Our teaching-lab customers run DNA gels in one box and carry them to another to see the bands. We want one mini gel electrophoresis system with its own blue LED illuminator, so that a class can watch the bands move.

1. Volume: 3,000 a year.
2. Gels are 105 mm wide, 100 mm along the run and 4 to 5 mm thick. Our existing casting stand closes the tray's ends and holds the combs.
3. A run lasts 30 minutes at 100 V DC, with at least 5 V/cm along the gel. Use at most 250 mL of buffer (pH 8.3), and keep it below 50 °C from a 25 °C start.
4. Users see the bands over the whole gel during the run, with the lid closed and no fogging.
5. The light takes our 12 V DC adapter: barrel 5.5 x 2.1 mm, centre positive, plug body up to 12 mm. It goes out by itself after 4 to 6 minutes, and comes away dry before the tank is rinsed.
6. Power for the gel comes from the customer's supply through shrouded 4 mm plugs. Nothing in the tank may be live with the lid off, nor within reach of a 12 mm finger as it comes off. No 3 mm rod may enter from above.
7. The lid comes off with 30 N at most. Pressing it on must not tip the filled tank.
8. It survives 40 N sideways on any exposed terminal, 50 N down on any handle and a 60 N pull on either lead.
9. Bench space is 210 x 240 mm, leads aside. Dry mass is 0.7 kg at most.
10. Our viewing hood drops over a rim 126 x 124 mm round the gel view.
11. Electrode wires can be replaced without scrapping the tank.

We are a small laboratory-equipment maker with assembly and test benches. We buy from moulders, machinists, sheet-metal and laser shops, foundries, printing bureaus, board assemblers and catalogue houses.

---

**What the numbers ask for**

The gel fixes the scale: 105 x 100 mm of it must be lit from below, seen from above and crossed by an even current. Two things conflict. The buffer wants to surround the gel, and the light wants to be close to it and dry. The other hard need is safety: 100 V in salt water, used by students.

The mechanical cases are hand loads: 40 N on a terminal, 50 N on a handle, 60 N on a lead, and the push that seats the lid.

**Where the light goes**

A lamp beside the tank is out. The lid is 143 mm wide, and another 105 mm of lit area makes 248 mm against 210. A lamp sealed into the tank would fit, but it could not come away before rinsing.

So the gel bed is raised and the lamp slides into a tunnel under it, 26.5 mm high. The lamp's flat frame is 25.5 mm high and up to 122 mm wide. Its switch box stays outside and stops against the tank.

The raised bed also settles the buffer. One deep floor would hold about 116 x 174 x 33.5 mm, or 680 mL. With a shallow bed between two wells, I estimate 80 mL in each well and 55 to 60 mL over the bed, about 220 mL in all. A rib in each well ends at that level.

The shallow bed has the highest resistance, so most of the voltage falls there. The electrodes are 159 mm apart, so the average is 100 V / 15.9 cm = 6.3 V/cm. The detour down to the wires costs a little, so I estimate about 6 V/cm in the gel.

**One seam under water**

A tank glued from sheet would have a joint at every edge below the liquid. A tank moulded in clear plastic would have none, but blue light would spread through its walls. I choose a black ABS moulding with 2 mm walls and a clear acrylic window, cemented under the bed's frame. The cemented land is at least 4 mm wide, and it is the only seam below the liquid.

**Seeing the bands without fog**

The lamp has 72 blue LEDs behind a white diffuser and a blue panel. An orange filter in the lid stops the blue and passes the glow.

A flat lid would leave an air gap where vapour condenses. Instead the lid's centre is sunken, and the filter's underside lies 6.5 mm above the tray's floor. That leaves 2.5 mm over a 4 mm gel and 1.5 mm over a 5 mm gel. The tray is only 8 mm high at its sides, so its walls end 0.5 mm below the filter, and the filter spans them with a width of 109 mm. Between walls 11 mm high it could be only 103 mm wide, and the outer 3.5 mm of the gel on each side would lie under the lid's ledge. The tray's grips bend outward at the top of the walls and clear the filter by 1.3 mm. The fill mark is 0.5 mm above the filter's underside, so the filter is wet and cannot fog. Vapour leaves through six slots, 2.8 mm wide.

**The lid is the switch**

A safety switch on a hinged lid would leave the leads on the tank, and one failed switch would leave open buffer live. Here the leads belong to the lid. Two 4 mm pins stand on dry shelves outside the wells, and two sockets in the lid drop over them.

The order of events on lifting matters:
- The contact springs leave the sockets after 4.5 mm.
- The pins' heads leave the socket bores after 10.5 mm.
- At 10.5 mm, the largest gap near the pins is over the tank's ear. It is 10.8 mm high. On the lamp's side, the skirt's notch opens to 11.5 mm. A 12 mm finger passes neither.

Each socket is 10.7 mm deep inside a nylon holder. With the lid closed, the holder's hexagonal head surrounds the pin down to 0.3 mm above the shelf.

The lid has no latch; the springs hold it. Four leaves of about 38 N/mm, pressed in 0.15 mm with friction of 0.3, drag with 7 N on each pin, or 14 N for both. The tank's ears stand up through loops on the lid. Thumbs press the ears while fingers lift the loops, so the lid rises straight and the tank stays down.

The pins overhang the wall, and the ears stand out beyond it. With feet under the wall, the push on the lid would have a lever of 13 mm, and one ear pressed alone a lever of 23.5 mm. So on that side a leg runs down from each ear to its foot. It tapers downward and is cored from below, so the mould needs no slide for it. It stands towards the ear's outer side and leaves the fingers room under the loop. Filled and with its lid, the tank weighs about 5.9 N, with its centre some 61 mm inside those feet. The push acts 2 mm outside them: 5.9 x 61 / 2 = 180 N before the far feet lift.

**Wires that can be replaced**

Each platinum wire, 0.25 mm thick, is strung on an acrylic carrier that slides between ribs in its well. The wire leaves through a notch 45 mm above the bench, 7.5 mm over the fill mark, and is soldered to a tag under the pin. Sealant fills the notch and holds the carrier down. To replace a wire, remove the terminal cover, unsolder the tag and cut the sealant.

The pin screws into a brass insert. Its nut clamps the tag against metal, so creeping plastic cannot loosen the contact.

**Processes at 3,000 a year**

- **Injection moulding:** tank, lamp shells and terminal covers in ABS; tray and lid in clear polycarbonate; socket holders and boots in nylon. This volume justifies moulds. They ask for even walls, 1 degree of draft and bosses cored from one side. Steeper 4 degree edges let the mould's halves close on each other at the tray's grips and the lid's ear openings, without slides.
- **Laser-cut acrylic:** window, filter, carriers, panel and diffuser. They are flat, so stock thickness does the work. They are annealed after cutting, because cut edges under stress can craze.
- **Turned brass, gold-plated:** pins and sockets.
- **Board assembler:** LED board and timer board, in FR4.
- **Bought:** contact springs, inserts, leads with plugs, rocker switch, DC inlet, screws and feet. One tapping screw, 2.2 x 6.5 mm, serves throughout.

**The five-minute light**

The LEDs run as 24 strings of three at 12 mA, so 0.29 A x 12 V = 3.5 W. A counter cuts them off after 8,192 cycles of an RC oscillator: 8,192 x 2.2 x 165 kΩ x 100 nF = 297 s. This circuit has no connection to the gel's supply.

**Order of assembly**

1. Cement the window and leak-test the tank.
2. Press in the inserts, screw in the pins, then fit springs, tags and nuts.
3. String the wires, slide in the carriers, solder, seal, close the terminal covers and stick on the feet.
4. Cement the filter to the lid. Fit the socket holders loosely in their 8.6 mm holes and tighten them with the lid on its pins, so that each finds its own centre. Solder the leads, shrink their sleeves and screw down the boots.
5. Wire the LED board to the timer board and screw both to the lamp base, fit panel, diffuser and switch to the cover, wire the switch and close the lamp.
6. Slide in the lamp, add tray and lid, and test continuity, interlock, light and timer.

**Check against the brief**

- **Volume:** met; every process suits 3,000 a year.
- **Gel size:** met, 105 x 100 mm, with open tray ends for the casting stand. Whether the tray fits that stand is open; its sizes must be asked of the buyer.
- **Field:** met, an estimated 6 V/cm.
- **Buffer:** met, about 220 mL; ABS, acrylic and polycarbonate bear pH 8.3.
- **Temperature:** to be tested. At an estimated 8.6 W, 8.6 x 1,800 / (262 g x 4.19) = 14 K, so about 39 °C on average. Over the gel, where most heat arises, it is warmer: measure there, with the lamp in use.
- **Seeing the whole gel:** met in size. The lamp lights 105 x 105 mm, the lid's opening is 105.2 x 102 mm, and the filter reaches beyond it on every side. Evenness of the light is to be tested.
- **Fogging:** met over the whole gel, when filled to the mark, 0.5 mm above the filter's underside. Whether the lid traps air there as it comes down is to be tested.
- **Light:** adapter met in size, with a 13 mm hole for the 12 mm plug body; the timer board's layout must make the centre positive. Removal met, out of a dry tunnel; 297 s to be tested with real component tolerances.
- **Dead with the lid off:** met; the leads leave with the lid. They end in shrouded 4 mm plugs, as asked.
- **Finger:** missed; only a straight lift meets it. Lifted by one loop, the lid gapes at that end while the other pin is still in its socket; forced up on the lamp's side, it gapes there. Telling users to stop the supply first keeps no finger out. Guides must hold the lid level, along and across, until both pins are out of their sockets; their length and play have to be worked out so that no gap reaches 12 mm before then.
- **3 mm rod:** met, 2.8 mm slots.
- **Lid force:** to be tested. The 14 N assumes leaves clamped at their ends; if the ends can turn, a quarter of that remains and the lid is loose. Whether the leaves spring back fully also needs proof.
- **Tipping:** to be tested with the lid force; 180 N is available over the pins, but only 5.9 x 61 / 13.8 = 26 N at the lid's outer edge.
- **Terminal, 40 N:** to be tested. At the thread relief, 40 x 21.5 / 2.92 = 294 MPa, close to the yield of half-hard brass, about 310 MPa. The nut's preload comes on top: work out both together, and choose a stronger metal if they exceed the yield. The insert's hold in the ABS is tested with it.
- **Handle, 50 N:** strength met on the tank's ear, 50 x 10.5 / 67 = 8 MPa even without its leg, against some 40 MPa for ABS; the lid's loops and the tray's grips are to be tested. With feet under the wall, one ear pressed alone would tip the filled, closed tank at about 5.9 x 76 / 23.5 = 19 N. With the legs, the worst place is the outer edge of a loop, 7.6 mm beyond the foot's edge: 5.9 x 64 / 7.6 = 50 N. That leaves no margin, so the feet must stand further out or the loops become narrower. When the lid is pulled off, the fingers' lift balances the thumbs.
- **Lead, 60 N:** to be tested. The holder's threaded shank sees only 60 / 14.7 = 4 MPa, but the sleeve's grip on the lead needs proof. On a closed tank the lid lifts off first, at the pulled end, so its guides must keep it level under this pull too.
- **Bench space:** met, 186 x 218 mm.
- **Mass:** met, 550 g.
- **Hood:** met, rim 126 x 124 mm and 6 mm high.
- **Wire replacement:** met; only solder and sealant hold wire and carrier.

The model that follows still lacks the lid's guides, and the feet further out or narrower loops. The guides hold up its release, because live buffer can be touched without them.

design.py (build123d, millimetres) builds the pieces and their assembly, and ends with product, the parts list, where each made piece names the folder of its shop programs. Part 1 of 2:

FILE: design.py
"""Mini gel electrophoresis system: tank, lid with orange filter and leads, and a slide-in blue lamp."""
import math

from build123d import *


WALL, DRAFT, RIB_DRAFT = 2, 1, 0.5
SHUT_OFF = 4  # draft of edges along which the mould's halves shut on each other
CORNER_R = WALL / 2  # in the corners between walls
SLOPE = math.tan(math.radians(DRAFT))
SHEET = 2  # acrylic of window, carriers, panel and diffuser
PLAY = 0.3  # on each side of a cemented piece
LIT = 105  # side of the lit square
FOOT_H = 2  # rubber feet under tank and lamp
FLOOR_Z = FOOT_H + WALL

# Tank: X and Y run from its middle, at the rim
TANK_X, TANK_Y, TANK_H, TANK_R = 60, 89, 49, 2
TANK_Z = 0.6  # the walls run down past the feet
LEG_X, LEG_Y, LEG_D, LEG_BORE = 66, 96, 9.6, 5  # a leg under each ear takes the push on ear and lid
TANK_FEET = [(x, side * y) for x, y in ((-50, 76), (LEG_X, LEG_Y)) for side in (-1, 1)]
TUNNEL_Y, TUNNEL_H = 62, 26.5
BED_Z = TUNNEL_H + SHEET  # the window is cemented under the bed's frame, and the tray lies on it
BAY_X, BAY_Y, BAY_Z = 63, 55, 40  # the rim steps out over the lamp's side
WINDOW_X, WINDOW_Y, WINDOW_CORNER = 59.3, 60, 5  # its cut corners locate it
RAIL_X, RAIL_Y, RAMP_ANGLE = 55, 46, 30  # rails lead in a long or a short tray
NUB_X, NUB_Y, NUB_W, NUB_ANGLE = 54.8, 31.5, 2, 22  # nubs centre the long tray
STOP_Y = 50.6  # the frame's corners stop it along the run
MARK_Y, MARK_W, FILL_Z = 70, 2.5, 37.5  # 220 mL reach the top of a rib in each well
SHELF_X, SHELF_Y, SHELF_Z = 76.5, 47, 28.5
SHELF_MIDDLE = (SHELF_Y + TANK_Y) / 2
INSERT_D, INSERT_L, INSERT_BOSS_D, INSERT_PROUD = 5, 8, 9.5, 0.3  # M4 insert: the pin's nut clamps only metal
EAR_X, EAR_W, EAR_SIDE, EAR_TIP = 61.5, 21, 99.5, 102
EAR_TOP, EAR_ROOT_Z, EAR_TIP_Z = 52, 43.5, 47.5
GUIDE_X, GUIDE_W, GUIDE_SLOT, GUIDE_TOP = 55, 7, 3.9, 48  # wide enough at the top for the slot's draft
COVER_T, COVER_LIP = 1.5, 1.2
COVER_X, COVER_HOLE_Y = 67, 8  # of the cover's two holes, one takes its screw and the other drains it

# Electrodes
ELECTRODE_Y = 79.5
CARRIER_X, CARRIER_H = 56.8, 36.5
ARCH_W, ARCH_PITCH, ARCH_H = 29, 33.5, 9  # the current passes through three arches
EYE_X, EYE_Z, EYE_D = 52, 4, 2
WIRE_D, SLEEVE_D, SLEEVE_L = 0.25, 1, 37
DUCT_W, DUCT_X, DUCT_Z = 2, 61.5, 45  # the riser's way into the shelf, above the fill level

# Banana pin, 4 mm: heights above the shelf
PIN_X = 68
PIN_AF, PIN_HEX, PIN_COLLAR, PIN_NECK, PIN_TIP = 6, 3, 6.5, 18.5, 21.5
COLLAR_D, NECK_D, HEAD_D, HEAD_R = 4.2, 3.2, 3.7, 1.5
STUD_D, STUD_PITCH, STUD_L, STUD_CHAMFER, RELIEF_D, RELIEF_W = 4, 0.7, 15, 0.5, 3.1, 1.5  # M4
WASHER_T, LOCK_T, STUD_NUT_AF, STUD_NUT_H = 0.8, 0.9, 7, 3.2
TAG_T, TAG_W, TAG_BEND, TAG_ARM, TAG_EYE, TAG_ANGLE = 0.3, 3.5, 5.5, 6.75, 1.6, 45  # M4 solder tag
TAG_Z, TAG_TAIL = -INSERT_L - WASHER_T, Location((TAG_BEND, 0, TAG_T / 2), (0, -TAG_ANGLE, 0))
CAGE_D, CAGE_T, CAGE_BAND, CAGE_SLIT = 4.3, 0.2, 1, 1.4

# Gel tray: heights above the window
TRAY_W, TRAY_L, TRAY_H, TRAY_LEAD_IN = 105, 100, 8, 0.7  # a gel 4 or 5 thick lies 2.5 or 1.5 under the filter, and the side walls 0.5
GRIP_W, GRIP_T, GRIP_X, GRIP_REACH = 23, 1.5, 55.8, 60  # grips rise beside the lid's well and reach over the rim
GRIP_ROOT, GRIP_KNEE, GRIP_TOP = 3, 8, 25.5  # they bend outward below the filter

# Lid: its top face is z = 0; X and Y run from its middle, at the skirt's edge
LID_X, LID_Y, LID_R, SKIRT = 63.3, 92.3, 3, 16
WING_X, WING_Y = 79.8, 43.7
REST = 8  # ribs stand on the tank's rim so far below the top face
REST_XS, REST_Y, SIDE_RIB_Y, RIB = (-33, -6, 21, 48), 87.5, 14, 1.5
RIM_Y, RIM_H = 62.4, 6
NOTCH_Y, NOTCH_Z = 57, -7
WELL_X, WELL_Y, WELL_R, WELL_Z, WELL_DRAFT = 53.5, 54, 6, -16, 1
VIEW_X, VIEW_Y = 52.65, 51  # wider than the gel
FILTER_X, FILTER_Y, FILTER_T = 54.5, 56, 4
POST_X, POST_Y, POST_W, POST_T = 38.5, 54.5, 7.5, 3.2  # posts on the well locate the filter by its notches
VENT_YS, VENT_X, VENT_L, VENT_W = (68.5, 77, 85.5), 1, 101, 2.8  # a 3 mm probe stays out
LOOP_W, LOOP_SIDE, LOOP_TIP, LOOP_Z = 31, 104, 109, -10.5
LID_Z = TANK_H + REST  # closed
LINTEL_Z = EAR_TOP + PLAY - LID_Z  # the skirt comes down to the tank's ear
LIFT = 85  # the lid is lifted straight up off its pins

# Socket, 4 mm x 20 deep, its holder and its boot: heights above the lid
SOCKET_Z = 3  # so deep in its holder that the spring leaves it after 4.5 of lift, and the pin's head after 9
SOCKET_L, SOCKET_D, SOCKET_BORE, SOCKET_DEEP, SOCKET_LEAD_IN = 28, 5.6, 4, 20, 0.3
TAIL_L, CORE_D = 6, 2  # solder cup
SHROUD_AF, SHROUD_Z = 13, PLAY - REST  # the holder's head bears under the lid and shrouds the pin down to the shelf
FUNNEL_D, FUNNEL_Z, MOUTH_D = 11, -1.5, SOCKET_BORE + 2 * SOCKET_LEAD_IN
SHANK_D, SHANK_PITCH, SHANK_TOP, STEM_D, HOLDER_TOP = 8, 0.75, 13, 7, 26.5  # M8 x 0.75
SHANK_HOLE = 8.6  # lets each socket settle on its pin before the nut is tightened
NUT_AF, NUT_H = 10, 6
BOOT_AF, BOOT_HEX, BOOT_D, BOOT_CONE, BOOT_H, BOOT_TIP_D = 11, 15, 10.6, 30, 42, 7.8
BEAD_ZS, GROOVE_ZS = (20.5, 24, 27.5), (32.5, 35.5, 38.5)
BELL_D, BELL_Z = 5.4, 40
LEAD_D = 4
ANCHOR_D, ANCHOR_L, THROAT_D = 5.2, 10, 4.2  # a sleeve, shrunk on cup and lead, is too thick to pass the boot's throat
PLUG_D, PLUG_GRIP, PLUG_L = 10, 32, 52  # 4 mm plugs for the power supply

# Lamp: X and Y run from the middle of the lit square, at the seam
LAMP_X = -2
SEAM_Z, DECK_T = 8.5, 2.5
LIP_T, LIP_H, LIP_PLAY = 0.95, 1.2, 0.1  # the base's lip stands inside the cover, so spills run past the seam
DRAINS, DRAIN_D = [(-92, 0), (0, 0)], 2.5
FRAME_X, FRAME_Y, FRAME_H, LAMP_R = 59, 61, 25.5, 3
NOSE_L, NOSE_W = 8, 3  # tapered corners lead it into the tunnel
BOX_FRONT, BOX_BACK, BOX_Y, BOX_H = -101, -62.5, 45, 48
PANEL, PANEL_R, CEILING_Z = 110, 7, 22
NECK_RIB_YS, NECK_RIB_Z = (-25, 0, 25), 18
SCREW_D, SCREW_L, PILOT_D, CLEAR_D, SINK_D = 2.2, 6.5, 1.7, 2.5, 5
SEAT, SCREW_BOSS_D, PILOT_L = 1.5, 5.4, 5.4
CORNER_SCREWS = [(x, side * y) for x, y in ((55, 55.5), (-55, 57)) for side in (1, -1)]
CASE_POSTS = [(CORNER_SCREWS, SEAM_Z, 7.6), ([(-92, 35), (-92, -35)], 39, 9)]  # places, top, diameter
FEET = [(-74, 36), (-74, -36), (46, 48), (46, -48)]
PCB_T = 1.6
LED_BOARD, LED_HOLES = 104, [(x, y) for x in (-34.5, 34.5) for y in (-39, 39)]
LED_PADS = [(-48, 2.25), (-48, -2.25)]
TIMER_X, TIMER_Z, TIMER_W, TIMER_L, TIMER_HOLES = -76, 9.5, 20, 84, [(0, 22), (0, -36)]
TIMER_PADS = {"switch": [(0, 15), (-4.5, 15)], "lamp": [(7, 2.25), (7, -2.25)]}
SWITCH_Z, SWITCH_L, SWITCH_W, SWITCH_RIM, CUT_L, CUT_W = 17.5, 21, 15, 2, 19.2, 13  # standard 19.2 x 13 cut-out
OPENING_L = CUT_L + 0.2  # for the snaps, in a wall over 1.5 thick
SWITCH_DEPTH, SWITCH_TILT, TAB_L, TAB_W, TAB_T, TAB_XS = 12.5, 10, 7.5, 4.8, 0.8, (0, 7)  # body and tabs
JACK_L, JACK_FRONT, JACK_AXIS, JACK_DEEP, JACK_HOLE = 14.5, 13.7, 6.5, 9.5, 13  # DC barrel 5.5 x 2.1, with a body up to 12
JACK_Y, JACK_Z = TIMER_L / 2 - JACK_FRONT, TIMER_Z + PCB_T + JACK_AXIS
JACK_MOUTH = Location((0, -JACK_FRONT, JACK_AXIS), (-90, 0, 0))
JACK_TABS = [Location((0, 0)), Location((0, -6)), Location((4.7, -3), 90)]  # centre pin, sleeve, switch
LAMP_HOME = (TANK_H - SEAM_Z) * SLOPE - BAY_X - BOX_BACK - LAMP_X  # the box meets the tank
LAMP_OUT = 125

# Inside the switch a sprung plunger rides over the fulcrum of a see-saw blade: heights above the panel, drawn off
PIVOT_Z, ROCKER_R, ROCKER_UNDER = SWITCH_RIM / 2, CUT_L / 2 - 1.3, 2
CHAMBER_X, CHAMBER_Y, FULCRUM_Z, FORK_GAP, FORK_H = 7.4, 3, -10, 3, 1.5  # the middle terminal's fork keeps the blade
BARREL_D, BARREL_BORE, BARREL_L = 4.6, 3, 9
PLUNGER_D, PLUNGER_L, PLUNGER_R, PLUNGER_TRAVEL = 2.9, 5, 1, 1
SPRING_WIRE, SPRING_D, SPRING_FREE, SPRING_RATE = 0.35, 2.8, 8, 1.5  # seven active coils, closed ends
BLADE_TAIL, BLADE_TIP, BLADE_T, BLADE_TILT, BLADE_NOTCH = 3.5, 6, 0.4, 15, 1.4
CONTACT_X, CONTACT_R = 5, 0.8
ROCKER_OFF = Pos(Z=PIVOT_Z) * Rot(Y=-SWITCH_TILT)
BLADE_OFF, BLADE_ON = [Pos(Z=FULCRUM_Z) * Rot(Y=a) * Pos(Z=TAB_T / 2) for a in (BLADE_TILT, -BLADE_TILT)]
PIVOT_OVER_BLADE = (PIVOT_Z - FULCRUM_Z) * math.cos(math.radians(BLADE_TILT)) - TAB_T / 2 - BLADE_T
SPRING_L = (PIVOT_OVER_BLADE - PLUNGER_R) / math.cos(math.radians(SWITCH_TILT + BLADE_TILT)) + PLUNGER_R - PLUNGER_L

UP, CUT = (Align.CENTER, Align.CENTER, Align.MIN), Mode.SUBTRACT


def pad(x0, x1, y0, y1, z, r=0):
    """A level rectangle with round corners."""
    with BuildSketch(Plane.XY.offset(z)) as sketch:
        with Locations(((x0 + x1) / 2, (y0 + y1) / 2)):
            RectangleRounded(x1 - x0, y1 - y0, r) if r else Rectangle(x1 - x0, y1 - y0)
    return sketch.sketch


def square(x, y, z, r=0):
    return pad(-x, x, -y, y, z, r)


def strip(x0, x1, y, width, z):
    return pad(x0, x1, y - width / 2, y + width / 2, z)


def discs(places, d, z):
    with BuildSketch(Plane.XY.offset(z)) as sketch:
        with Locations(*places):
            Circle(d / 2)
    return sketch.sketch


def drafted(outline, height, taper, r):
    """An extrusion that narrows upward; r rounds its far edges."""
    solid = extrude(outline, height, taper=taper, mode=Mode.PRIVATE)
    return solid.fillet(r, solid.faces().sort_by(Axis.Z)[-1].edges()) if r else solid


def extrude_up(outline, to, taper=DRAFT, mode=Mode.ADD, r=0):
    add(drafted(outline, to - outline.vertices()[0].Z, taper, r), mode=mode)


def extrude_down(outline, to, taper=DRAFT, mode=Mode.ADD, r=0):
    z = outline.vertices()[0].Z
    add(drafted(outline, z - to, taper, r).mirror(Plane.XY.offset(z)), mode=mode)


def round_corners(builder, *points):
    """Fillets the edge that runs through each point."""
    fillet([builder.edges().sort_by_distance(p)[0] for p in points], CORNER_R)


def tongue(width, root, side, tip, z, r):
    """An ear's outline: straight sides and an arched end."""
    x0, x1 = EAR_X - width / 2, EAR_X + width / 2
    with BuildSketch(Plane.XY.offset(z)) as sketch:
        with BuildLine():
            Polyline((x0, side), (x0, root), (x1, root), (x1, side))
            ThreePointArc((x1, side), (EAR_X, tip), (x0, side))
        make_face()
        fillet(sketch.vertices().group_by(Axis.Y)[-1], r)
    return sketch.sketch


def frame_plan(inset, z, r=LAMP_R):
    """The flat part of the lamp."""
    side = [(-FRAME_X, FRAME_Y), (FRAME_X - NOSE_L, FRAME_Y), (FRAME_X, FRAME_Y - NOSE_W)]
    with BuildSketch(Plane.XY.offset(z)) as sketch:
        Polygon(*[(x, -y) for x, y in side], *side[::-1], align=None)
        fillet(sketch.vertices(), r)
        offset(amount=-inset)
    return sketch.sketch


def lamp_plan(inset, z):
    """Frame and switch box."""
    with BuildSketch(Plane.XY.offset(z)) as sketch:
        add([frame_plan(0, 0), pad(BOX_FRONT, 0, -BOX_Y, BOX_Y, 0, LAMP_R)])
        fillet([v for v in sketch.vertices() if math.dist((v.X, abs(v.Y)), (-FRAME_X, BOX_Y)) < 0.1], 5)
        offset(amount=-inset)
    return sketch.sketch


def lid_plan(inset, z):
    x, y, wing_x, wing_y = LID_X - inset, LID_Y - inset, WING_X - inset, WING_Y + inset
    with BuildSketch(Plane.XY.offset(z)) as sketch:
        Polygon((-x, -y), (wing_x, -y), (wing_x, -wing_y), (x, -wing_y), (x, wing_y), (wing_x, wing_y), (wing_x, y), (-x, y), align=None)
        fillet(sketch.vertices(), LID_R - inset * 0.75)
    return sketch.sketch


def both_ends(part):
    """The half at +y and its mirror image."""
    half = part.split(Plane.XZ, keep=Keep.BOTTOM)
    return half + half.mirror(Plane.XZ)


def terminal_room(inset):
    edge = WALL + (TANK_H - SHELF_Z) * SLOPE + inset
    return pad(TANK_X + inset, SHELF_X - edge, SHELF_Y + edge, TANK_Y - edge, SHELF_Z, 2 - inset)


def duct():
    with BuildPart() as notch:
        extrude_down(strip(GUIDE_X - 1, DUCT_X, ELECTRODE_Y, DUCT_W, TANK_H), DUCT_Z)
    return notch.part


def guide_slot():
    with BuildPart() as slot:
        extrude_down(strip(WALL - TANK_X, TANK_X - WALL, ELECTRODE_Y, GUIDE_SLOT, TANK_H), FLOOR_Z)
    return slot.part


def window_outline(z, play=0, longer=0):
    with BuildSketch(Plane.XY.offset(z)) as sketch:
        Rectangle(2 * (WINDOW_X + 2 * play), 2 * (WINDOW_Y + play + longer))
        chamfer(sketch.vertices(), WINDOW_CORNER + 2 * play + longer)
    return sketch.sketch


def ramps(x, y, width, angle):
    """One on each side of the tray: it rises from the window and leans back into the wall."""
    with BuildPart() as ramp:
        extrude_up(strip(x, TANK_X - WALL + 0.5, y, width, BED_Z), BAY_Z)
        split(bisect_by=Plane((x, 0, BED_Z + 0.5), z_dir=(1, 0, -math.tan(math.radians(angle)))))
        mirror(about=Plane.YZ)
    return ramp.part


def make_tank():
    inner_x, inner_y = TANK_X - WALL, TANK_Y - WALL
    with BuildPart() as ear:
        outline = tongue(EAR_W, inner_y, EAR_SIDE, EAR_TIP, TANK_H, 2)
        extrude_up(outline, EAR_TOP, r=1)
        extrude_down(outline, EAR_ROOT_Z)
        split(bisect_by=Plane((0, TANK_Y, EAR_ROOT_Z), z_dir=(0, EAR_ROOT_Z - EAR_TIP_Z, EAR_TIP - TANK_Y)))
        extrude_up(tongue(EAR_W - 2 * WALL, TANK_Y, EAR_SIDE - 1.5, EAR_TIP - WALL, EAR_ROOT_Z, 1), EAR_TOP - WALL, mode=CUT, r=0.5)
        # its leg, cored from below, with a rib to the shelf's wall
        leg, roof = [(LEG_X, LEG_Y)], EAR_TOP - WALL
        extrude_down(discs(leg, LEG_D, roof), FOOT_H, RIB_DRAFT)
        extrude_down(pad(LEG_X - WALL / 2, LEG_X + WALL / 2, inner_y + 0.2, LEG_Y, roof), SHELF_Z + WALL, RIB_DRAFT)
        extrude_up(discs(leg, LEG_BORE, FOOT_H), roof, RIB_DRAFT, CUT)
    with BuildPart() as tank:
        extrude_down(square(TANK_X, TANK_Y, TANK_H, TANK_R), TANK_Z, r=0.8)
        extrude_down(pad(-BAY_X, 0, -BAY_Y, BAY_Y, TANK_H, 1), BAY_Z)
        extrude_down(pad(0, SHELF_X, SHELF_Y, TANK_Y, TANK_H, 1), SHELF_Z)
        round_corners(tank, (-TANK_X, 0, BAY_Z), (-TANK_X, BAY_Y, BAY_Z + WALL), (TANK_X, SHELF_Y, BAY_Z))
        add(ear.part)
        # the well, and the room over the gel bed
        well_y = TUNNEL_Y + WALL - (TANK_H - FLOOR_Z) * SLOPE
        extrude_down(pad(-inner_x, inner_x, well_y, inner_y, TANK_H, TANK_R), FLOOR_Z, mode=CUT, r=CORNER_R)
        extrude_down(square(inner_x, well_y + 2 * TANK_R, TANK_H), BED_Z + WALL, mode=CUT, r=CORNER_R)
        extrude_down(pad(WALL - BAY_X, 0, WALL - BAY_Y, BAY_Y - WALL, TANK_H, 1), BAY_Z + WALL, mode=CUT, r=0.5)
        # gel bed: a frame over the tunnel, with the window's seat under it
        extrude_up(square(SHELF_X, TUNNEL_Y, TANK_Z, 2), TUNNEL_H, mode=CUT)
        extrude_up(window_outline(TUNNEL_H, PLAY, CORNER_R), BED_Z, mode=CUT)
        round_corners(tank, (0, WINDOW_Y + PLAY + CORNER_R, BED_Z))
        # the lit opening, and the tray's pocket with its sloping stops, rails and nubs
        flare = (WALL - 0.5) * math.tan(math.radians(RAMP_ANGLE))
        extrude_down(square(LIT / 2, LIT / 2, BED_Z + WALL, 1), BED_Z, mode=CUT)
        extrude_down(square(RAIL_X, STOP_Y, BED_Z + WALL), BED_Z, mode=CUT)
        extrude_down(square(RAIL_X + flare, STOP_Y + flare, BED_Z + WALL), BED_Z + 0.5, RAMP_ANGLE, CUT)
        add([ramps(RAIL_X, 0, 2 * RAIL_Y, RAMP_ANGLE), ramps(NUB_X, NUB_Y, NUB_W, NUB_ANGLE)])
        # hollow for the feet on the lamp's side, and fill mark
        extrude_up(pad(1 - inner_x, inner_x - 1, TUNNEL_Y + WALL, inner_y - 1, TANK_Z, 1.5), FOOT_H, mode=CUT)
        extrude_up(strip(-inner_x - 0.5, MARK_W - inner_x, MARK_Y, WALL, FLOOR_Z), FILL_Z, RIB_DRAFT)
        # guides of the electrode carrier
        for x0, x1 in ((GUIDE_X, inner_x + 0.7), (-inner_x - 0.7, -GUIDE_X)):
            extrude_up(strip(x0, x1, ELECTRODE_Y, GUIDE_W, FLOOR_Z), GUIDE_TOP, RIB_DRAFT)
        add(guide_slot(), mode=CUT)
        # terminal room under the shelf, with bosses for the pin's insert and the cover's screw
        ceiling, screw = TANK_H - WALL, [(COVER_X, SHELF_MIDDLE - COVER_HOLE_Y)]
        extrude_up(terminal_room(0), ceiling, mode=CUT, r=0.5)
        add(duct(), mode=CUT)
        extrude_down(discs([(PIN_X, ELECTRODE_Y)], INSERT_BOSS_D, ceiling), TANK_H - INSERT_L + INSERT_PROUD)
        with Locations((PIN_X, ELECTRODE_Y, TANK_H)):
            Hole(INSERT_D / 2, INSERT_L)
        extrude_down(discs(screw, SCREW_BOSS_D, ceiling), SHELF_Z, RIB_DRAFT)
        extrude_up(discs(screw, PILOT_D, SHELF_Z), ceiling, RIB_DRAFT, CUT)
    return both_ends(tank.part)


def make_terminal_cover():
    """Closes a shelf from below; its middle line is y = 0."""
    lean = (TANK_H - SHELF_Z) * SLOPE
    with BuildPart() as cover:
        extrude_down(pad(TANK_X - lean + 0.1, SHELF_X - lean, SHELF_Y + lean, TANK_Y - lean, SHELF_Z, 0.6), SHELF_Z - COVER_T)
        extrude_up(terminal_room(PLAY), SHELF_Z + WALL)
        extrude_down(Pos(Z=WALL) * terminal_room(PLAY + COVER_LIP), SHELF_Z, mode=CUT)
        with Locations((COVER_X, SHELF_MIDDLE, SHELF_Z)), GridLocations(0, 2 * COVER_HOLE_Y, 1, 2):
            Hole(CLEAR_D / 2)
    return cover.part.translate((0, -SHELF_MIDDLE, 0), transform=True)


def make_window():
    with BuildPart() as window:
        extrude(window_outline(0), SHEET)
    return window.part


def make_carrier():
    with BuildPart() as carrier:
        with BuildSketch() as sketch:
            Rectangle(2 * CARRIER_X, CARRIER_H, align=(Align.CENTER, Align.MIN))
            with GridLocations(ARCH_PITCH, 0, 3, 1):
                RectangleRounded(ARCH_W, 2 * ARCH_H, 3, mode=CUT)
            with Locations((EYE_X, EYE_Z), (-EYE_X, EYE_Z)):
                Circle(EYE_D / 2, mode=CUT)
        extrude(amount=SHEET)
    return carrier.part


def make_electrode(side):
    # wound through one eye, woven behind the middle legs, led up the carrier's back, and hooked through the tag
    face, back = (SHEET + WIRE_D) / 2, (SHEET + SLEEVE_D) / 2
    low, high, eye = FLOOR_Z + EYE_Z, DUCT_Z + 1, EYE_X - EYE_D / 2 + 0.2
    arch, leg = ARCH_PITCH + (ARCH_W - WIRE_D) / 2, ARCH_PITCH - (ARCH_W - WIRE_D) / 2
    turn = [(-eye, face), (-eye, -face), (-arch, -face), (-arch, face)]
    run = [*turn[:3], (-leg, face), (leg, face), (arch, -face), (EYE_X, -face), (EYE_X, back)]
    tail = Pos(PIN_X, 0, TANK_H + TAG_Z) * Rot(180, 0, 90) * TAG_TAIL
    rim, lie = TAG_ARM - (TAG_EYE - WIRE_D) / 2, (TAG_T + WIRE_D) / 2
    hook = [tuple((tail * Pos(*p)).position) for p in ((rim, 0, -2), (rim, 0, lie), (1, 0, lie))]
    path = [*[(x, y, low + 0.3) for x, y in turn], *[(x, y, low) for x, y in run],
            (EYE_X, back, high), (EYE_X + 1, 0, high), (DUCT_X + 1, 0, high), (DUCT_X + 1, *hook[0][1:]), *hook]
    with BuildPart() as wire:
        with BuildLine() as line:
            FilletPolyline([(x, side * y, z) for x, y, z in path], radius=0.15)
        with BuildSketch(Plane(line.line @ 0, z_dir=line.line % 0)):
            Circle(WIRE_D / 2)
        sweep()
    return wire.part


def make_potting():
    """Fills the duct and the guide's slot above the carrier, which it holds down."""
    with BuildPart() as potting:
        add(guide_slot())
        extrude(pad(GUIDE_X - 1, TANK_X, 0, TANK_Y, FLOOR_Z + CARRIER_H), TANK_H, mode=Mode.INTERSECT)
        add(duct())
        with Locations(Location((DUCT_X, ELECTRODE_Y, DUCT_Z + 1), (0, 90, 0))):
            Hole(WIRE_D / 2)
    return potting.part


def make_tube(outside, inside, length):
    with BuildPart() as tube:
        Cylinder(outside / 2, length, align=UP)
        Hole(inside / 2)
    return tube.part


def make_insert():
    return make_tube(INSERT_D, STUD_D, INSERT_L).translate((0, 0, -INSERT_L), transform=True)


def make_pin():
    with BuildPart() as pin:
        with BuildSketch(Plane.XZ) as section:
            Polygon((0, -STUD_L), (STUD_D / 2 - STUD_CHAMFER, -STUD_L), (STUD_D / 2, STUD_CHAMFER - STUD_L), (STUD_D / 2, -RELIEF_W),
                    (RELIEF_D / 2, -RELIEF_W), (RELIEF_D / 2, 0), (COLLAR_D / 2, 0), (COLLAR_D / 2, PIN_COLLAR), (NECK_D / 2, PIN_COLLAR),
                    (NECK_D / 2, PIN_NECK), (HEAD_D / 2, PIN_NECK), (HEAD_D / 2, PIN_TIP), (0, PIN_TIP), align=None)
            fillet(section.vertices().group_by(Axis.Y)[-1].sort_by(Axis.X)[-1], HEAD_R)
        revolve(axis=Axis.Z)
        with BuildSketch():
            RegularPolygon(PIN_AF / 2, 6, major_radius=False)
        extrude(amount=PIN_HEX)
    return pin.part


def make_cage():
    """Lantern spring: four leaves of 38 N/mm, drawn free. The socket presses each in by 0.15, so a pin drags with 7 N."""
    r, length = NECK_D / 2 + 0.02, PIN_NECK - PIN_COLLAR - 0.2
    with BuildPart() as cage:
        with BuildSketch(Plane.XZ):
            with BuildLine():
                for t in (0, CAGE_T):
                    Line((r + t, 0), (r + t, CAGE_BAND))
                    ThreePointArc((r + t, CAGE_BAND), (CAGE_D / 2 - CAGE_T + t, length / 2), (r + t, length - CAGE_BAND))
                    Line((r + t, length - CAGE_BAND), (r + t, length))
                for z in (0, length):
                    Line((r, z), (r + CAGE_T, z))
            make_face()
        revolve(axis=Axis.Z, revolution_arc=355)
        with Locations(*[Location((0, 0, length / 2), (0, 0, a)) for a in (0, 90)]):
            Box(2 * CAGE_D, CAGE_SLIT, length - 2 * CAGE_BAND, mode=CUT)
    return cage.part


def grip_room():
    """What a grip takes up along the tray, with its draft."""
    with BuildPart() as room:
        extrude_up(strip(0, 2 * GRIP_REACH, 0, GRIP_W, 0), GRIP_TOP, SHUT_OFF)
    return room.part


def make_tray():
    inner, outer, lip = TRAY_W / 2, TRAY_W / 2 + WALL, GRIP_TOP - GRIP_T
    lean = (GRIP_TOP - GRIP_KNEE) * SLOPE
    with BuildPart() as grip:
        with BuildSketch(Plane.XZ):
            Polygon((outer - 0.5, 0), (outer, 0), (outer + GRIP_ROOT * SLOPE, GRIP_ROOT), (GRIP_X + GRIP_T, GRIP_KNEE), (GRIP_X + GRIP_T + lean, lip),
                    (GRIP_REACH, lip), (GRIP_REACH - 0.3, GRIP_TOP), (GRIP_X + lean, GRIP_TOP), (GRIP_X, GRIP_KNEE), (outer - 0.5, TRAY_H), align=None)
        extrude(amount=GRIP_W, both=True)
        add(grip_room(), mode=Mode.INTERSECT)
        mirror(about=Plane.YZ)
    with BuildPart() as tray:
        extrude_up(square(outer, TRAY_L / 2, 0, 0.5), TRAY_H)
        extrude_down(square(inner + (TRAY_H - WALL) * SLOPE, TRAY_L, TRAY_H, 2), WALL, mode=CUT, r=0.5)
        chamfer(tray.edges().filter_by(Axis.Y).group_by(Axis.Z)[-1].sort_by(lambda e: abs(e.center().X))[:2], TRAY_LEAD_IN)
        add(grip.part)
    return tray.part


def skirt_notch():
    """Clears the tank's bay."""
    with BuildPart() as notch:
        extrude_up(pad(-2 * LID_X, -WELL_X, -NOTCH_Y, NOTCH_Y, -SKIRT), NOTCH_Z, 3 * DRAFT)
    return notch.part


def ear_window():
    """The tank's ear stands through it."""
    with BuildPart() as window:
        extrude_up(tongue(EAR_W + 3.2, TANK_Y, EAR_SIDE + 1.3, EAR_TIP + 1.8, -SKIRT, 2.8), LINTEL_Z, SHUT_OFF)
    return window.part


def flute(x, wall):
    """The hollow of a post, open to the sunken centre."""
    return pad(x - POST_W / 2 + wall, x + POST_W / 2 - wall, WELL_Y - 2 * WALL, POST_Y + POST_T - wall, 0, 1)


def make_lid():
    with BuildPart() as loop:
        extrude_up(tongue(LOOP_W, TANK_Y, LOOP_SIDE, LOOP_TIP, -SKIRT, 8), LOOP_Z)
        fillet(loop.faces().sort_by(Axis.Z)[-1].edges().filter_by(lambda e: e.center().Y > LID_Y), 1.5)
        extrude_up(tongue(LOOP_W - 2 * WALL, LID_Y, LOOP_SIDE - 1.2, LOOP_TIP - WALL, -SKIRT, 6), LOOP_Z - WALL, mode=CUT)
    rim = drafted(square(LID_X, RIM_Y, -SKIRT, 2), SKIRT + RIM_H, DRAFT, 0)
    with BuildPart() as root:  # the rim is rounded into the flat of the top
        add(rim)
        extrude(square(WING_X, LID_Y, 0), -WALL)
        round_corners(root, (0, RIM_Y, 0))
        extrude_up(lid_plan(WALL, -WALL), WALL, mode=Mode.INTERSECT)
    with BuildPart() as lid:
        extrude_up(lid_plan(0, -SKIRT), 0, r=1.5)
        add(loop.part)
        # raised rim that locates the hood
        add([rim, root.part])
        edge = WALL + SKIRT * SLOPE
        extrude_down(square(LID_X - edge, RIM_Y - edge, RIM_H, 1), 0, mode=CUT, r=0.5)
        extrude_up(lid_plan(WALL, -SKIRT), -WALL, mode=CUT, r=0.5)
        add([skirt_notch(), ear_window()], mode=CUT)
        # sunken centre, with a ledge and posts for the filter
        extrude_down(square(WELL_X + WALL, WELL_Y + WALL, -WALL, WELL_R + WALL), WELL_Z, WELL_DRAFT)
        round_corners(lid, (0, WELL_Y + WALL, -WALL))
        for x in (POST_X, -POST_X):
            extrude_down(pad(x - POST_W / 2, x + POST_W / 2, POST_Y, POST_Y + POST_T, -WALL), WELL_Z - FILTER_T + 0.5)
            extrude_down(flute(x, WALL), WELL_Z + WALL + 0.5, mode=CUT)
        extrude_down(square(WELL_X, WELL_Y, 0, WELL_R), WELL_Z + WALL, WELL_DRAFT, CUT, r=0.5)
        extrude_down(square(VIEW_X, VIEW_Y, WELL_Z + WALL, 3), WELL_Z, mode=CUT)
        # ribs that stand on the tank's rim
        extrude_down(strip(WELL_X + 1, LID_X - 1, SIDE_RIB_Y, RIB, -WALL), -REST)
        for x in REST_XS:
            extrude_down(pad(x - RIB / 2, x + RIB / 2, REST_Y, LID_Y - 1, -WALL), -REST)
        # this one stands on the shelf and keeps the holder's head from turning
        extrude_down(strip(TANK_X + 1, WING_X - 1, ELECTRODE_Y - (SHROUD_AF + SHANK_HOLE - SHANK_D + RIB) / 2, RIB, -WALL), -REST)
        with BuildSketch() as vents:
            with Locations(*[(VENT_X, y) for y in VENT_YS]):
                SlotOverall(VENT_L, VENT_W)
        extrude_down(vents.sketch, -WALL, mode=CUT)
        with Locations((PIN_X, ELECTRODE_Y)):
            Hole(SHANK_HOLE / 2, WALL)
    return both_ends(lid.part)


def make_filter():
    with BuildPart() as plate:
        with BuildSketch():
            RectangleRounded(2 * FILTER_X, 2 * FILTER_Y, 2)
            with GridLocations(2 * POST_X, 2 * POST_Y + POST_T, 2, 2):
                RectangleRounded(POST_W, POST_T, 0.5, mode=CUT)
        extrude(amount=FILTER_T)
    return plate.part


def make_socket():
    """Its mouth is z = 0."""
    cone, shoulder = (SOCKET_BORE - CORE_D) / 2 / math.tan(math.radians(59)), SOCKET_L - TAIL_L
    with BuildPart() as socket:
        with BuildSketch(Plane.XZ):
            Polygon((MOUTH_D / 2, 0), (SOCKET_D / 2, 0), (SOCKET_D / 2, shoulder), (LEAD_D / 2, shoulder), (LEAD_D / 2, SOCKET_L), (CORE_D / 2, SOCKET_L),
                    (CORE_D / 2, SOCKET_DEEP + cone), (SOCKET_BORE / 2, SOCKET_DEEP), (SOCKET_BORE / 2, SOCKET_LEAD_IN), align=None)
        revolve(axis=Axis.Z)
    return socket.part


def holder_room():
    """Funnel, mouth and socket inside the holder."""
    tail = SOCKET_Z + SOCKET_L
    with BuildPart() as room:
        with BuildSketch(Plane.XZ):
            Polygon((0, SHROUD_Z), (FUNNEL_D / 2, SHROUD_Z), (MOUTH_D / 2 + 0.05, FUNNEL_Z), (MOUTH_D / 2, SOCKET_Z), (SOCKET_D / 2, SOCKET_Z),
                    (SOCKET_D / 2, tail - TAIL_L), (LEAD_D / 2, tail - TAIL_L), (LEAD_D / 2, tail), (0, tail), align=None)
        revolve(axis=Axis.Z)
    return room.part


def make_holder():
    with BuildPart() as holder:
        with BuildSketch(Plane.XY.offset(SHROUD_Z)):
            RegularPolygon(SHROUD_AF / 2, 6, major_radius=False)
        extrude(amount=-WALL - SHROUD_Z)
        with BuildSketch(Plane.XZ):
            Polygon((0, -WALL), (SHANK_D / 2, -WALL), (SHANK_D / 2, SHANK_TOP), (STEM_D / 2, SHANK_TOP + 0.5), (STEM_D / 2, HOLDER_TOP), (0, HOLDER_TOP), align=None)
        revolve(axis=Axis.Z)
        add(holder_room(), mode=CUT)
    return holder.part


def boot_room():
    """Thread, room for the holder and the sleeve, throat and bell mouth."""
    stem, sleeve, anchor = HOLDER_TOP + 0.5, HOLDER_TOP + ANCHOR_L + 0.2, ANCHOR_D / 2 + 0.15
    with BuildPart() as room:
        with BuildSketch(Plane.XZ):
            Polygon((0, NUT_H), (SHANK_D / 2, NUT_H), (SHANK_D / 2, BOOT_HEX), (STEM_D / 2 + 0.25, BOOT_HEX), (STEM_D / 2 + 0.1, stem),
                    (anchor + 0.15, stem), (anchor, sleeve), (THROAT_D / 2 + 0.05, sleeve), (THROAT_D / 2, BELL_Z), (BELL_D / 2 - 0.2, BELL_Z + 0.5),
                    (BELL_D / 2, BOOT_H), (0, BOOT_H), align=None)
        revolve(axis=Axis.Z)
    return room.part


def make_boot():
    with BuildPart() as boot:
        with BuildSketch(Plane.XZ):
            Polygon((0, NUT_H), (BOOT_D / 2, NUT_H), (BOOT_D / 2, BOOT_CONE), (BOOT_TIP_D / 2, BOOT_H), (0, BOOT_H), align=None)
            with Locations(*[(BOOT_D / 2 - 0.7, z) for z in BEAD_ZS]):
                Circle(1.3)
            cone = (BOOT_D - BOOT_TIP_D) / 2 / (BOOT_H - BOOT_CONE)
            with Locations(*[(BOOT_D / 2 - (z - BOOT_CONE) * cone, z) for z in GROOVE_ZS]):
                Circle(0.65, mode=CUT)
        revolve(axis=Axis.Z)
        with BuildSketch(Plane.XY.offset(NUT_H)):
            RegularPolygon(BOOT_AF / 2, 6, major_radius=False)
        extrude(amount=BOOT_HEX - NUT_H)
        add(boot_room(), mode=CUT)
    return boot.part


def make_nut(af, d, height):
    with BuildPart() as nut:
        with BuildSketch():
            RegularPolygon(af / 2, 6, major_radius=False)
            Circle(d / 2, mode=CUT)
        extrude(amount=height)
    return nut.part


def make_lock_washer():
    """Drawn pressed flat."""
    with BuildPart() as washer:
        Cylinder(3.8, LOCK_T, align=UP)
        Hole(2.3)
        with Locations(Location((3.8, 0, LOCK_T / 2), (30, 0, 0))):
            Box(3.8, 0.28, 4 * LOCK_T, mode=CUT)
    return washer.part


def make_tag():
    with BuildPart() as tag:
        with BuildSketch():
            Circle(3.5)
            Rectangle(TAG_BEND, TAG_W, align=(Align.MIN, Align.CENTER))
            Circle(2.15, mode=CUT)
        extrude(amount=TAG_T)
        with Locations(TAG_TAIL):
            Cylinder(TAG_T / 2, TAG_W, rotation=(90, 0, 0))
        with BuildSketch(TAG_TAIL):
            Rectangle(TAG_ARM, TAG_W, align=(Align.MIN, Align.CENTER))
            with Locations((TAG_ARM, 0)):
                Circle(TAG_W / 2)
                Circle(TAG_EYE / 2, mode=CUT)
        extrude(amount=TAG_T / 2, both=True)
    return tag.part


def make_plug():
    """Shroud and grip of a 4 mm plug; the lead enters at z = 0."""
    with BuildPart() as plug:
        with BuildSketch(Plane.XZ):
            Polygon((0, 0), (3.5, 0), (PLUG_D / 2, 12), (PLUG_D / 2, PLUG_GRIP), (4, PLUG_GRIP), (4, PLUG_L), (3.2, PLUG_L),
                    (3.2, PLUG_GRIP), (0, PLUG_GRIP), align=None)
        revolve(axis=Axis.Z)
    return plug.part


def make_plug_pin():
    with BuildPart() as pin:
        Cylinder(SOCKET_BORE / 2, PLUG_L - PLUG_GRIP - 1, align=UP)
        fillet(pin.edges().sort_by(Axis.Z)[-1], HEAD_R)
    return pin.part


def make_lamp_base():
    with BuildPart() as base:
        extrude_down(lamp_plan(0, SEAM_Z), FOOT_H, r=0.8)
        extrude_up(lamp_plan(WALL - LIP_T, SEAM_Z), SEAM_Z + LIP_H)
        extrude_down(lamp_plan(WALL, SEAM_Z + LIP_H), FLOOR_Z, mode=CUT, r=0.5)
        extrude(discs(DRAINS, DRAIN_D, FLOOR_Z), -WALL, mode=CUT)
        for places, top in ((LED_HOLES, SEAM_Z), ([(TIMER_X + x, y) for x, y in TIMER_HOLES], TIMER_Z)):
            extrude_up(discs(places, SCREW_BOSS_D, FLOOR_Z), top)
            extrude(discs(places, PILOT_D, top), -PILOT_L, mode=CUT)
        for places, top, d in CASE_POSTS:
            extrude_up(discs(places, d, FLOOR_Z), top, RIB_DRAFT)
            extrude_up(discs(places, SINK_D + (top - SEAM_Z) * SLOPE, FOOT_H), top - SEAT, RIB_DRAFT, CUT)
            extrude(discs(places, CLEAR_D, top), -SEAT, mode=CUT)
    return base.part


def make_lamp_cover():
    with BuildPart() as groove:
        extrude_up(lamp_plan(WALL - LIP_T - LIP_PLAY, SEAM_Z), SEAM_Z + LIP_H + LIP_PLAY)
        extrude_down(lamp_plan(WALL + LIP_PLAY, SEAM_Z + LIP_H + LIP_PLAY), SEAM_Z, mode=CUT)
    with BuildPart() as cover:
        extrude_up(frame_plan(0, SEAM_Z), FRAME_H, r=0.8)
        extrude_up(pad(BOX_FRONT, BOX_BACK, -BOX_Y, BOX_Y, SEAM_Z, LAMP_R), BOX_H, r=1)
        extrude_up(strip(BOX_BACK - 1, 1 - FRAME_X, 0, 2 * (BOX_Y - LAMP_R - CORNER_R), SEAM_Z), SEAM_Z + DECK_T)
        round_corners(cover, (BOX_BACK, 0, SEAM_Z + DECK_T), (-FRAME_X, 0, SEAM_Z + DECK_T))
        extrude_up(lamp_plan(0, SEAM_Z), SEAM_Z + DECK_T)
        for y in NECK_RIB_YS:
            extrude_up(strip(BOX_BACK - 1, 1 - FRAME_X, y, RIB, SEAM_Z), NECK_RIB_Z)
        extrude_up(pad(BOX_FRONT + WALL, BOX_BACK - WALL, WALL - BOX_Y, BOX_Y - WALL, SEAM_Z, 1.5), BOX_H - WALL, mode=CUT, r=0.5)
        extrude_up(frame_plan(WALL, SEAM_Z, LAMP_R + 0.5), CEILING_Z, mode=CUT, r=CORNER_R)
        extrude_down(square(PANEL / 2 + PLAY, PANEL / 2 + PLAY, FRAME_H, PANEL_R), FRAME_H - SHEET, mode=CUT)
        extrude_down(square(LIT / 2, LIT / 2, FRAME_H - SHEET, 3), CEILING_Z, mode=CUT)
        for (places, end, _), root in zip(CASE_POSTS, (CEILING_Z, BOX_H - WALL)):
            extrude_down(discs(places, SCREW_BOSS_D, root), end, RIB_DRAFT)
            extrude_up(discs(places, PILOT_D, end), root, RIB_DRAFT, CUT)
        add(groove.part, mode=CUT)
        with Locations((BOX_FRONT, 0, SWITCH_Z)):
            Box(4 * WALL, OPENING_L, CUT_W, mode=CUT)
        with Locations(Location((TIMER_X, BOX_Y, JACK_Z), (-90, 0, 0))):
            Hole(JACK_HOLE / 2, 2 * WALL)
    return cover.part


def make_panel():
    with BuildPart() as panel:
        extrude(square(PANEL / 2, PANEL / 2, 0, PANEL_R), SHEET)
    return panel.part


def make_board(width, length, holes):
    with BuildPart() as board:
        extrude(square(width / 2, length / 2, 0, 2), PCB_T)
        with Locations(*holes):
            Hole(CLEAR_D / 2)
    return board.part


def make_led_board():
    return make_board(LED_BOARD, LED_BOARD, LED_HOLES)


def make_timer_board():
    with BuildPart() as board:
        add(make_board(TIMER_W, TIMER_L, TIMER_HOLES))
        with BuildSketch(), Locations(Location((0, JACK_Y), 180)), Locations(*JACK_TABS):
            SlotOverall(3, 1)
        extrude(amount=PCB_T, mode=CUT)
    return board.part


def make_switch():
    """The rocker stops on the ledge at either end, and the open blade on the floor."""
    ledge = (ROCKER_OFF * Pos(-math.sqrt(ROCKER_R ** 2 - ROCKER_UNDER ** 2), 0, -ROCKER_UNDER)).position.Z
    floor = (BLADE_OFF * Pos(X=BLADE_TIP)).position.Z
    with BuildPart() as housing:
        extrude(square(SWITCH_L / 2, SWITCH_W / 2, 0, 1), SWITCH_RIM)
        chamfer(housing.faces().sort_by(Axis.Z)[-1].edges(), 0.5)
        extrude(square(CUT_L / 2 - 0.15, CUT_W / 2 - 0.15, 0), -SWITCH_DEPTH)
        with BuildSketch(Plane.XZ):  # snap wedges
            Polygon((CUT_L / 2 - 0.2, -0.8), (CUT_L / 2 + 0.55, -2.9), (CUT_L / 2 - 0.2, -8), align=None)
            mirror(about=Plane.YZ)
        extrude(amount=2.8, both=True)
        extrude(square(CUT_L / 2 - 1.15, CUT_W / 2 - 0.85, SWITCH_RIM), ledge - SWITCH_RIM, mode=CUT)
        extrude(square(CHAMBER_X, CHAMBER_Y, ledge), floor - ledge, mode=CUT)
        with Locations((0, 0, PIVOT_Z)):
            Cylinder(0.65, CUT_W - 0.8, rotation=(90, 0, 0), mode=CUT)
        add(make_switch_terminals(), mode=CUT)
    return housing.part


def make_switch_terminals():
    """The middle one is the blade's fulcrum; the outer one reaches over its contact."""
    end, contact = -SWITCH_DEPTH - TAB_L, (BLADE_ON * Pos(CONTACT_X, 0, BLADE_T)).position.Z + CONTACT_R
    with BuildPart() as terminals:
        for x, top in zip(TAB_XS, (FULCRUM_Z + FORK_H, contact)):
            extrude(strip(x - TAB_T / 2, x + TAB_T / 2, 0, TAB_W, end), top - end)
        extrude(strip(CONTACT_X - CONTACT_R, TAB_XS[1] + TAB_T / 2, 0, TAB_W, contact), TAB_T)
        with Locations((0, 0, FULCRUM_Z)):
            Box(TAB_T, FORK_GAP, FORK_H, align=UP, mode=CUT)
            Cylinder(TAB_T / 2, FORK_GAP, rotation=(90, 0, 0))
    return terminals.part


def make_blade():
    with BuildPart() as blade:
        with BuildSketch():
            add(strip(-BLADE_TAIL, BLADE_TIP, 0, TAB_W, 0))
            Rectangle(BLADE_NOTCH, TAB_W, mode=CUT)
            Rectangle(BLADE_NOTCH, FORK_GAP - 0.2)
        extrude(amount=BLADE_T)
        with Locations((CONTACT_X, 0, BLADE_T)):
            Sphere(CONTACT_R, arc_size1=0, align=UP)
    return blade.part


def make_plunger():
    """The spring bears on z = 0."""
    with BuildPart() as plunger:
        extrude(discs([(0, 0)], PLUNGER_D, 0), PLUNGER_R - PLUNGER_L)
        chamfer(plunger.faces().sort_by(Axis.Z)[0].edges(), PLUNGER_D / 2 - PLUNGER_R)
        with Locations((0, 0, PLUNGER_R - PLUNGER_L)):
            Sphere(PLUNGER_R)
    return plunger.part


def make_rocker():
    r, dip, slope = ROCKER_R, SWITCH_RIM / 2 + 0.3, math.tan(math.radians(SWITCH_TILT))
    with BuildPart() as rocker:
        with BuildSketch(Plane.XZ):
            Circle(r)
            Polygon((0, dip), (-r, dip + r * slope), (-r, -ROCKER_UNDER), (r, -ROCKER_UNDER), (r, dip + r * slope), align=None, mode=Mode.INTERSECT)
        extrude(amount=CUT_W / 2 - 1, both=True)
        Cylinder(0.6, CUT_W - 0.9, rotation=(90, 0, 0))
        extrude(discs([(0, 0)], BARREL_D, 0), -BARREL_L)
        extrude(discs([(0, 0)], BARREL_BORE, 0), -BARREL_L, mode=CUT)
    return rocker.part.rotate(Axis.Y, -SWITCH_TILT, transform=True).translate((0, 0, PIVOT_Z), transform=True)

def make_jack():
    """Its centre terminal is the origin, and the plug enters from -y."""
    with BuildPart() as jack:
        extrude(pad(-4.5, 4.5, -JACK_FRONT, 3.5 - JACK_FRONT, 0), 11)
        extrude(pad(-4.5, 4.5, -JACK_FRONT, JACK_L - JACK_FRONT, 0), JACK_AXIS)
        with Locations(JACK_MOUTH):
            Cylinder(4.05, JACK_L, align=UP)
            Cylinder(3.2, JACK_DEEP, align=UP, mode=CUT)
        with Locations(JACK_TABS[2]):
            Box(2.4, 0.8, 7, mode=CUT)
    return jack.part


def make_jack_contacts():
    with BuildPart() as contacts:
        with Locations(JACK_MOUTH * Pos(Z=1)):
            Cylinder(1, JACK_DEEP - 1, align=UP)
        fillet(contacts.edges().group_by(Axis.Y)[0], 0.6)
        with Locations(*JACK_TABS[:2]), Locations((0, 0, -3.5)):
            Box(2.4, 0.4, 3.5, align=UP)
        with Locations(JACK_TABS[2]):
            Box(2.4, 0.4, 7)
    return contacts.part


def make_screw():
    with BuildPart() as screw:
        with BuildSketch(Plane.XZ):
            Polygon((0, -SCREW_L), (0.2, -SCREW_L), (SCREW_D / 2, 1.8 - SCREW_L), (SCREW_D / 2, 0), (2.1, 0), (2.1, 1.1), (1.4, 1.8), (0, 1.8), align=None)
        revolve(axis=Axis.Z)
        with Locations(*[Location((0, 0, 1.8), (0, 0, a)) for a in (0, 90)]):
            Box(2.2, 0.5, 2, mode=CUT)
    return screw.part


def make_foot():
    with BuildPart() as foot:
        Cone(3.35, 4, FOOT_H, align=(Align.CENTER, Align.CENTER, Align.MAX))
    return foot.part


if __name__ == "__main__":
    ends = (-1, 1)
    lid, lamp = Pos(Z=LID_Z + LIFT), Pos(X=LAMP_X)
    pins = [Pos(PIN_X, s * ELECTRODE_Y, TANK_H) for s in ends]
    boots = [lid * Pos(PIN_X, s * ELECTRODE_Y) for s in ends]
    plugs = [Location((200, y, PLUG_D / 2), (0, 90, 0)) for y in (-110, -90)]
    switch = lamp * Pos(BOX_FRONT + (SWITCH_Z - SEAM_Z) * SLOPE, 0, SWITCH_Z) * Rot(Y=DRAFT) * Plane((0, 0, 0), (0, 1, 0), (-1, 0, 0)).location
    rocker, barrel = switch * Pos(Z=PIVOT_Z), switch * ROCKER_OFF
    timer = lamp * Pos(TIMER_X, 0, TIMER_Z)
    jack = timer * Location((0, JACK_Y, PCB_T), 180)
    case_screws = [(*p, top - SEAT) for places, top, _ in CASE_POSTS for p in places]
    pin, cage, insert, washer, tag = make_pin(), make_cage(), make_insert(), make_tube(9, 4.3, WASHER_T), make_tag()
    lock_washer, stud_nut = make_lock_washer(), make_nut(STUD_NUT_AF, STUD_D, STUD_NUT_H)
    carrier, potting, terminal_cover = make_carrier(), make_potting(), make_terminal_cover()
    sleeve, anchor = make_tube(SLEEVE_D, WIRE_D + 0.05, SLEEVE_L), make_tube(ANCHOR_D, LEAD_D + 0.05, ANCHOR_L)
    socket, holder, boot, nut, plug = make_socket(), make_holder(), make_boot(), make_nut(NUT_AF, SHANK_D, NUT_H), make_plug()
    plug_pin, panel, screw, foot = make_plug_pin(), make_panel(), make_screw(), make_foot()
    assembly = Compound(children=[
        Location() * make_tank(),  # Tank-1
        Pos(Z=TUNNEL_H) * make_window(),  # Window-1
        *[Location((0, s * ELECTRODE_Y + SHEET / 2, FLOOR_Z), (90, 0, 0)) * carrier for s in ends],  # Electrode carrier
        Pos(Y=-ELECTRODE_Y) * make_electrode(-1),  # Anode wire-1
        Pos(Y=ELECTRODE_Y) * make_electrode(1),  # Cathode wire-1
        *[Pos(EYE_X, s * (ELECTRODE_Y + (SHEET + SLEEVE_D) / 2), FLOOR_Z + EYE_Z + 0.5) * sleeve for s in ends],  # Riser sleeve
        *[Pos(Y=(s - 1) * ELECTRODE_Y) * potting for s in ends],  # Potting
        *[at * insert for at in pins],  # Insert
        *[at * pin for at in pins],  # Banana pin
        *[at * Pos(Z=PIN_COLLAR + 0.1) * cage for at in pins],  # Lantern spring
        *[at * Pos(Z=TAG_Z) * washer for at in pins],  # Washer
        *[at * Pos(Z=TAG_Z) * Rot(180, 0, 90 * s) * tag for at, s in zip(pins, ends)],  # Solder tag
        *[at * Pos(Z=TAG_Z - TAG_T - LOCK_T) * lock_washer for at in pins],  # Lock washer
        *[at * Pos(Z=TAG_Z - TAG_T - LOCK_T - STUD_NUT_H) * stud_nut for at in pins],  # Stud nut
        *[Pos(Y=s * SHELF_MIDDLE) * terminal_cover for s in ends],  # Terminal cover
        Pos(Z=BED_Z) * make_tray(),  # Gel tray-1
        lid * make_lid(),  # Lid-1
        lid * Pos(Z=WELL_Z - FILTER_T) * make_filter(),  # Orange filter-1
        *[at * Pos(Z=SOCKET_Z) * socket for at in boots],  # Socket
        *[at * holder for at in boots],  # Socket holder
        *[at * Pos(Z=HOLDER_TOP) * anchor for at in boots],  # Lead sleeve
        boots[0] * boot,  # Red boot-1
        boots[1] * boot,  # Black boot-1
        boots[0] * Rot(Z=15) * nut,  # Red nut-1
        boots[1] * Rot(Z=15) * nut,  # Black nut-1
        plugs[0] * plug,  # Red plug-1
        plugs[1] * plug,  # Black plug-1
        plugs[0] * Pos(Z=PLUG_GRIP) * plug_pin,  # Red plug pin-1
        plugs[1] * Pos(Z=PLUG_GRIP) * plug_pin,  # Black plug pin-1
        lamp * make_lamp_base(),  # Lamp base-1
        lamp * make_lamp_cover(),  # Lamp cover-1
        lamp * Pos(Z=FRAME_H - SHEET) * panel,  # Blue panel-1
        lamp * Pos(Z=CEILING_Z - SHEET) * panel,  # Diffuser-1
        lamp * Pos(Z=SEAM_Z) * make_led_board(),  # LED board-1
        timer * make_timer_board(),  # Timer board-1
        jack * make_jack(),  # DC socket-1
        jack * make_jack_contacts(),  # DC contacts-1
        switch * make_switch(),  # Switch-1
        switch * make_switch_terminals(),  # Switch terminals-1
        switch * BLADE_OFF * make_blade(),  # Contact blade-1
        switch * make_rocker(),  # Rocker-1
        barrel * Pos(Z=-SPRING_L) * make_tube(SPRING_D, SPRING_D - 2 * SPRING_WIRE, SPRING_L),  # Plunger spring-1
        barrel * Pos(Z=-SPRING_L) * make_plunger(),  # Plunger-1
        *[lamp * Pos(*p, SEAM_Z + PCB_T) * screw for p in LED_HOLES],  # Screw
        *[timer * Pos(*p, PCB_T) * screw for p in TIMER_HOLES],  # Screw
        *[lamp * Location(p, (180, 0, 0)) * screw for p in case_screws],  # Screw
        *[Location((COVER_X, s * (SHELF_MIDDLE - COVER_HOLE_Y), SHELF_Z - COVER_T), (180, 0, 0)) * screw for s in ends],  # Screw
        *[lamp * Pos(*p, FOOT_H) * foot for p in FEET],  # Foot
        *[Pos(*p, FOOT_H) * foot for p in TANK_FEET],  # Foot
    ])

    def copies(name, first, last):
        return [f"{name}-{n}" for n in range(first, last + 1)]

    def pair(name):
        return copies(name, 1, 2)

    def point(place, *p):
        return list((place * Pos(*p)).position)

    def wire(finish, *points):
        return {"d": 1.4, "finish": finish, "through": [["lamp", p, way] for p, way in points]}

    def lead(finish, boot_at, plug_at, loops, slack):
        route = [point(boot_at, 0, 0, SOCKET_Z + SOCKET_L), point(boot_at, 0, 0, BOOT_H), *loops, slack, point(plug_at, 0, 0, 0)]
        ways = [up, up, *[list((Vector(b) - Vector(a)).normalized()) for a, b in zip(route[1:], route[3:])], [1, 0, 0]]
        bodies = ["lid"] * (2 + len(loops)) + ["tank"] * 2
        return {"d": LEAD_D, "finish": finish, "through": [list(stop) for stop in zip(bodies, route, ways)]}

    def act(name, joint, grip, at, hold, by, curve, source="worked"):
        return {"act": name, "joint": joint, "from": curve[0][0], "to": curve[-1][0], "grip": grip, "at": at, "hold": hold, "by": by, "curve": curve, "source": source}

    tray_grip, lamp_grip = [GRIP_REACH - 1, 0, BED_Z + GRIP_TOP - GRIP_T], point(lamp, BOX_FRONT + 8, 0.5 - BOX_Y, BOX_H - 8)
    lid_grip, lid_ear = point(lid, PIN_X, -RIM_Y - 5, 0), point(lid, EAR_X, 1 - LOOP_TIP, -SKIRT)
    up, down, left = [0, 0, 1], [0, 0, -1], [-1, 0, 0]
    wires, colours = ("Anode wire-1", "Cathode wire-1"), ("Red", "Black")
    contacts = [list(p) for p in zip(pair("Lantern spring"), pair("Socket"))]

    def fine_thread(male, z0, z1):
        return [{"male": male, "d": SHANK_D, "pitch": SHANK_PITCH, "from": [0, 0, z0], "to": [0, 0, z1]}]

    boot_thread, nut_thread = fine_thread(False, NUT_H, BOOT_HEX), fine_thread(False, 0, NUT_H)
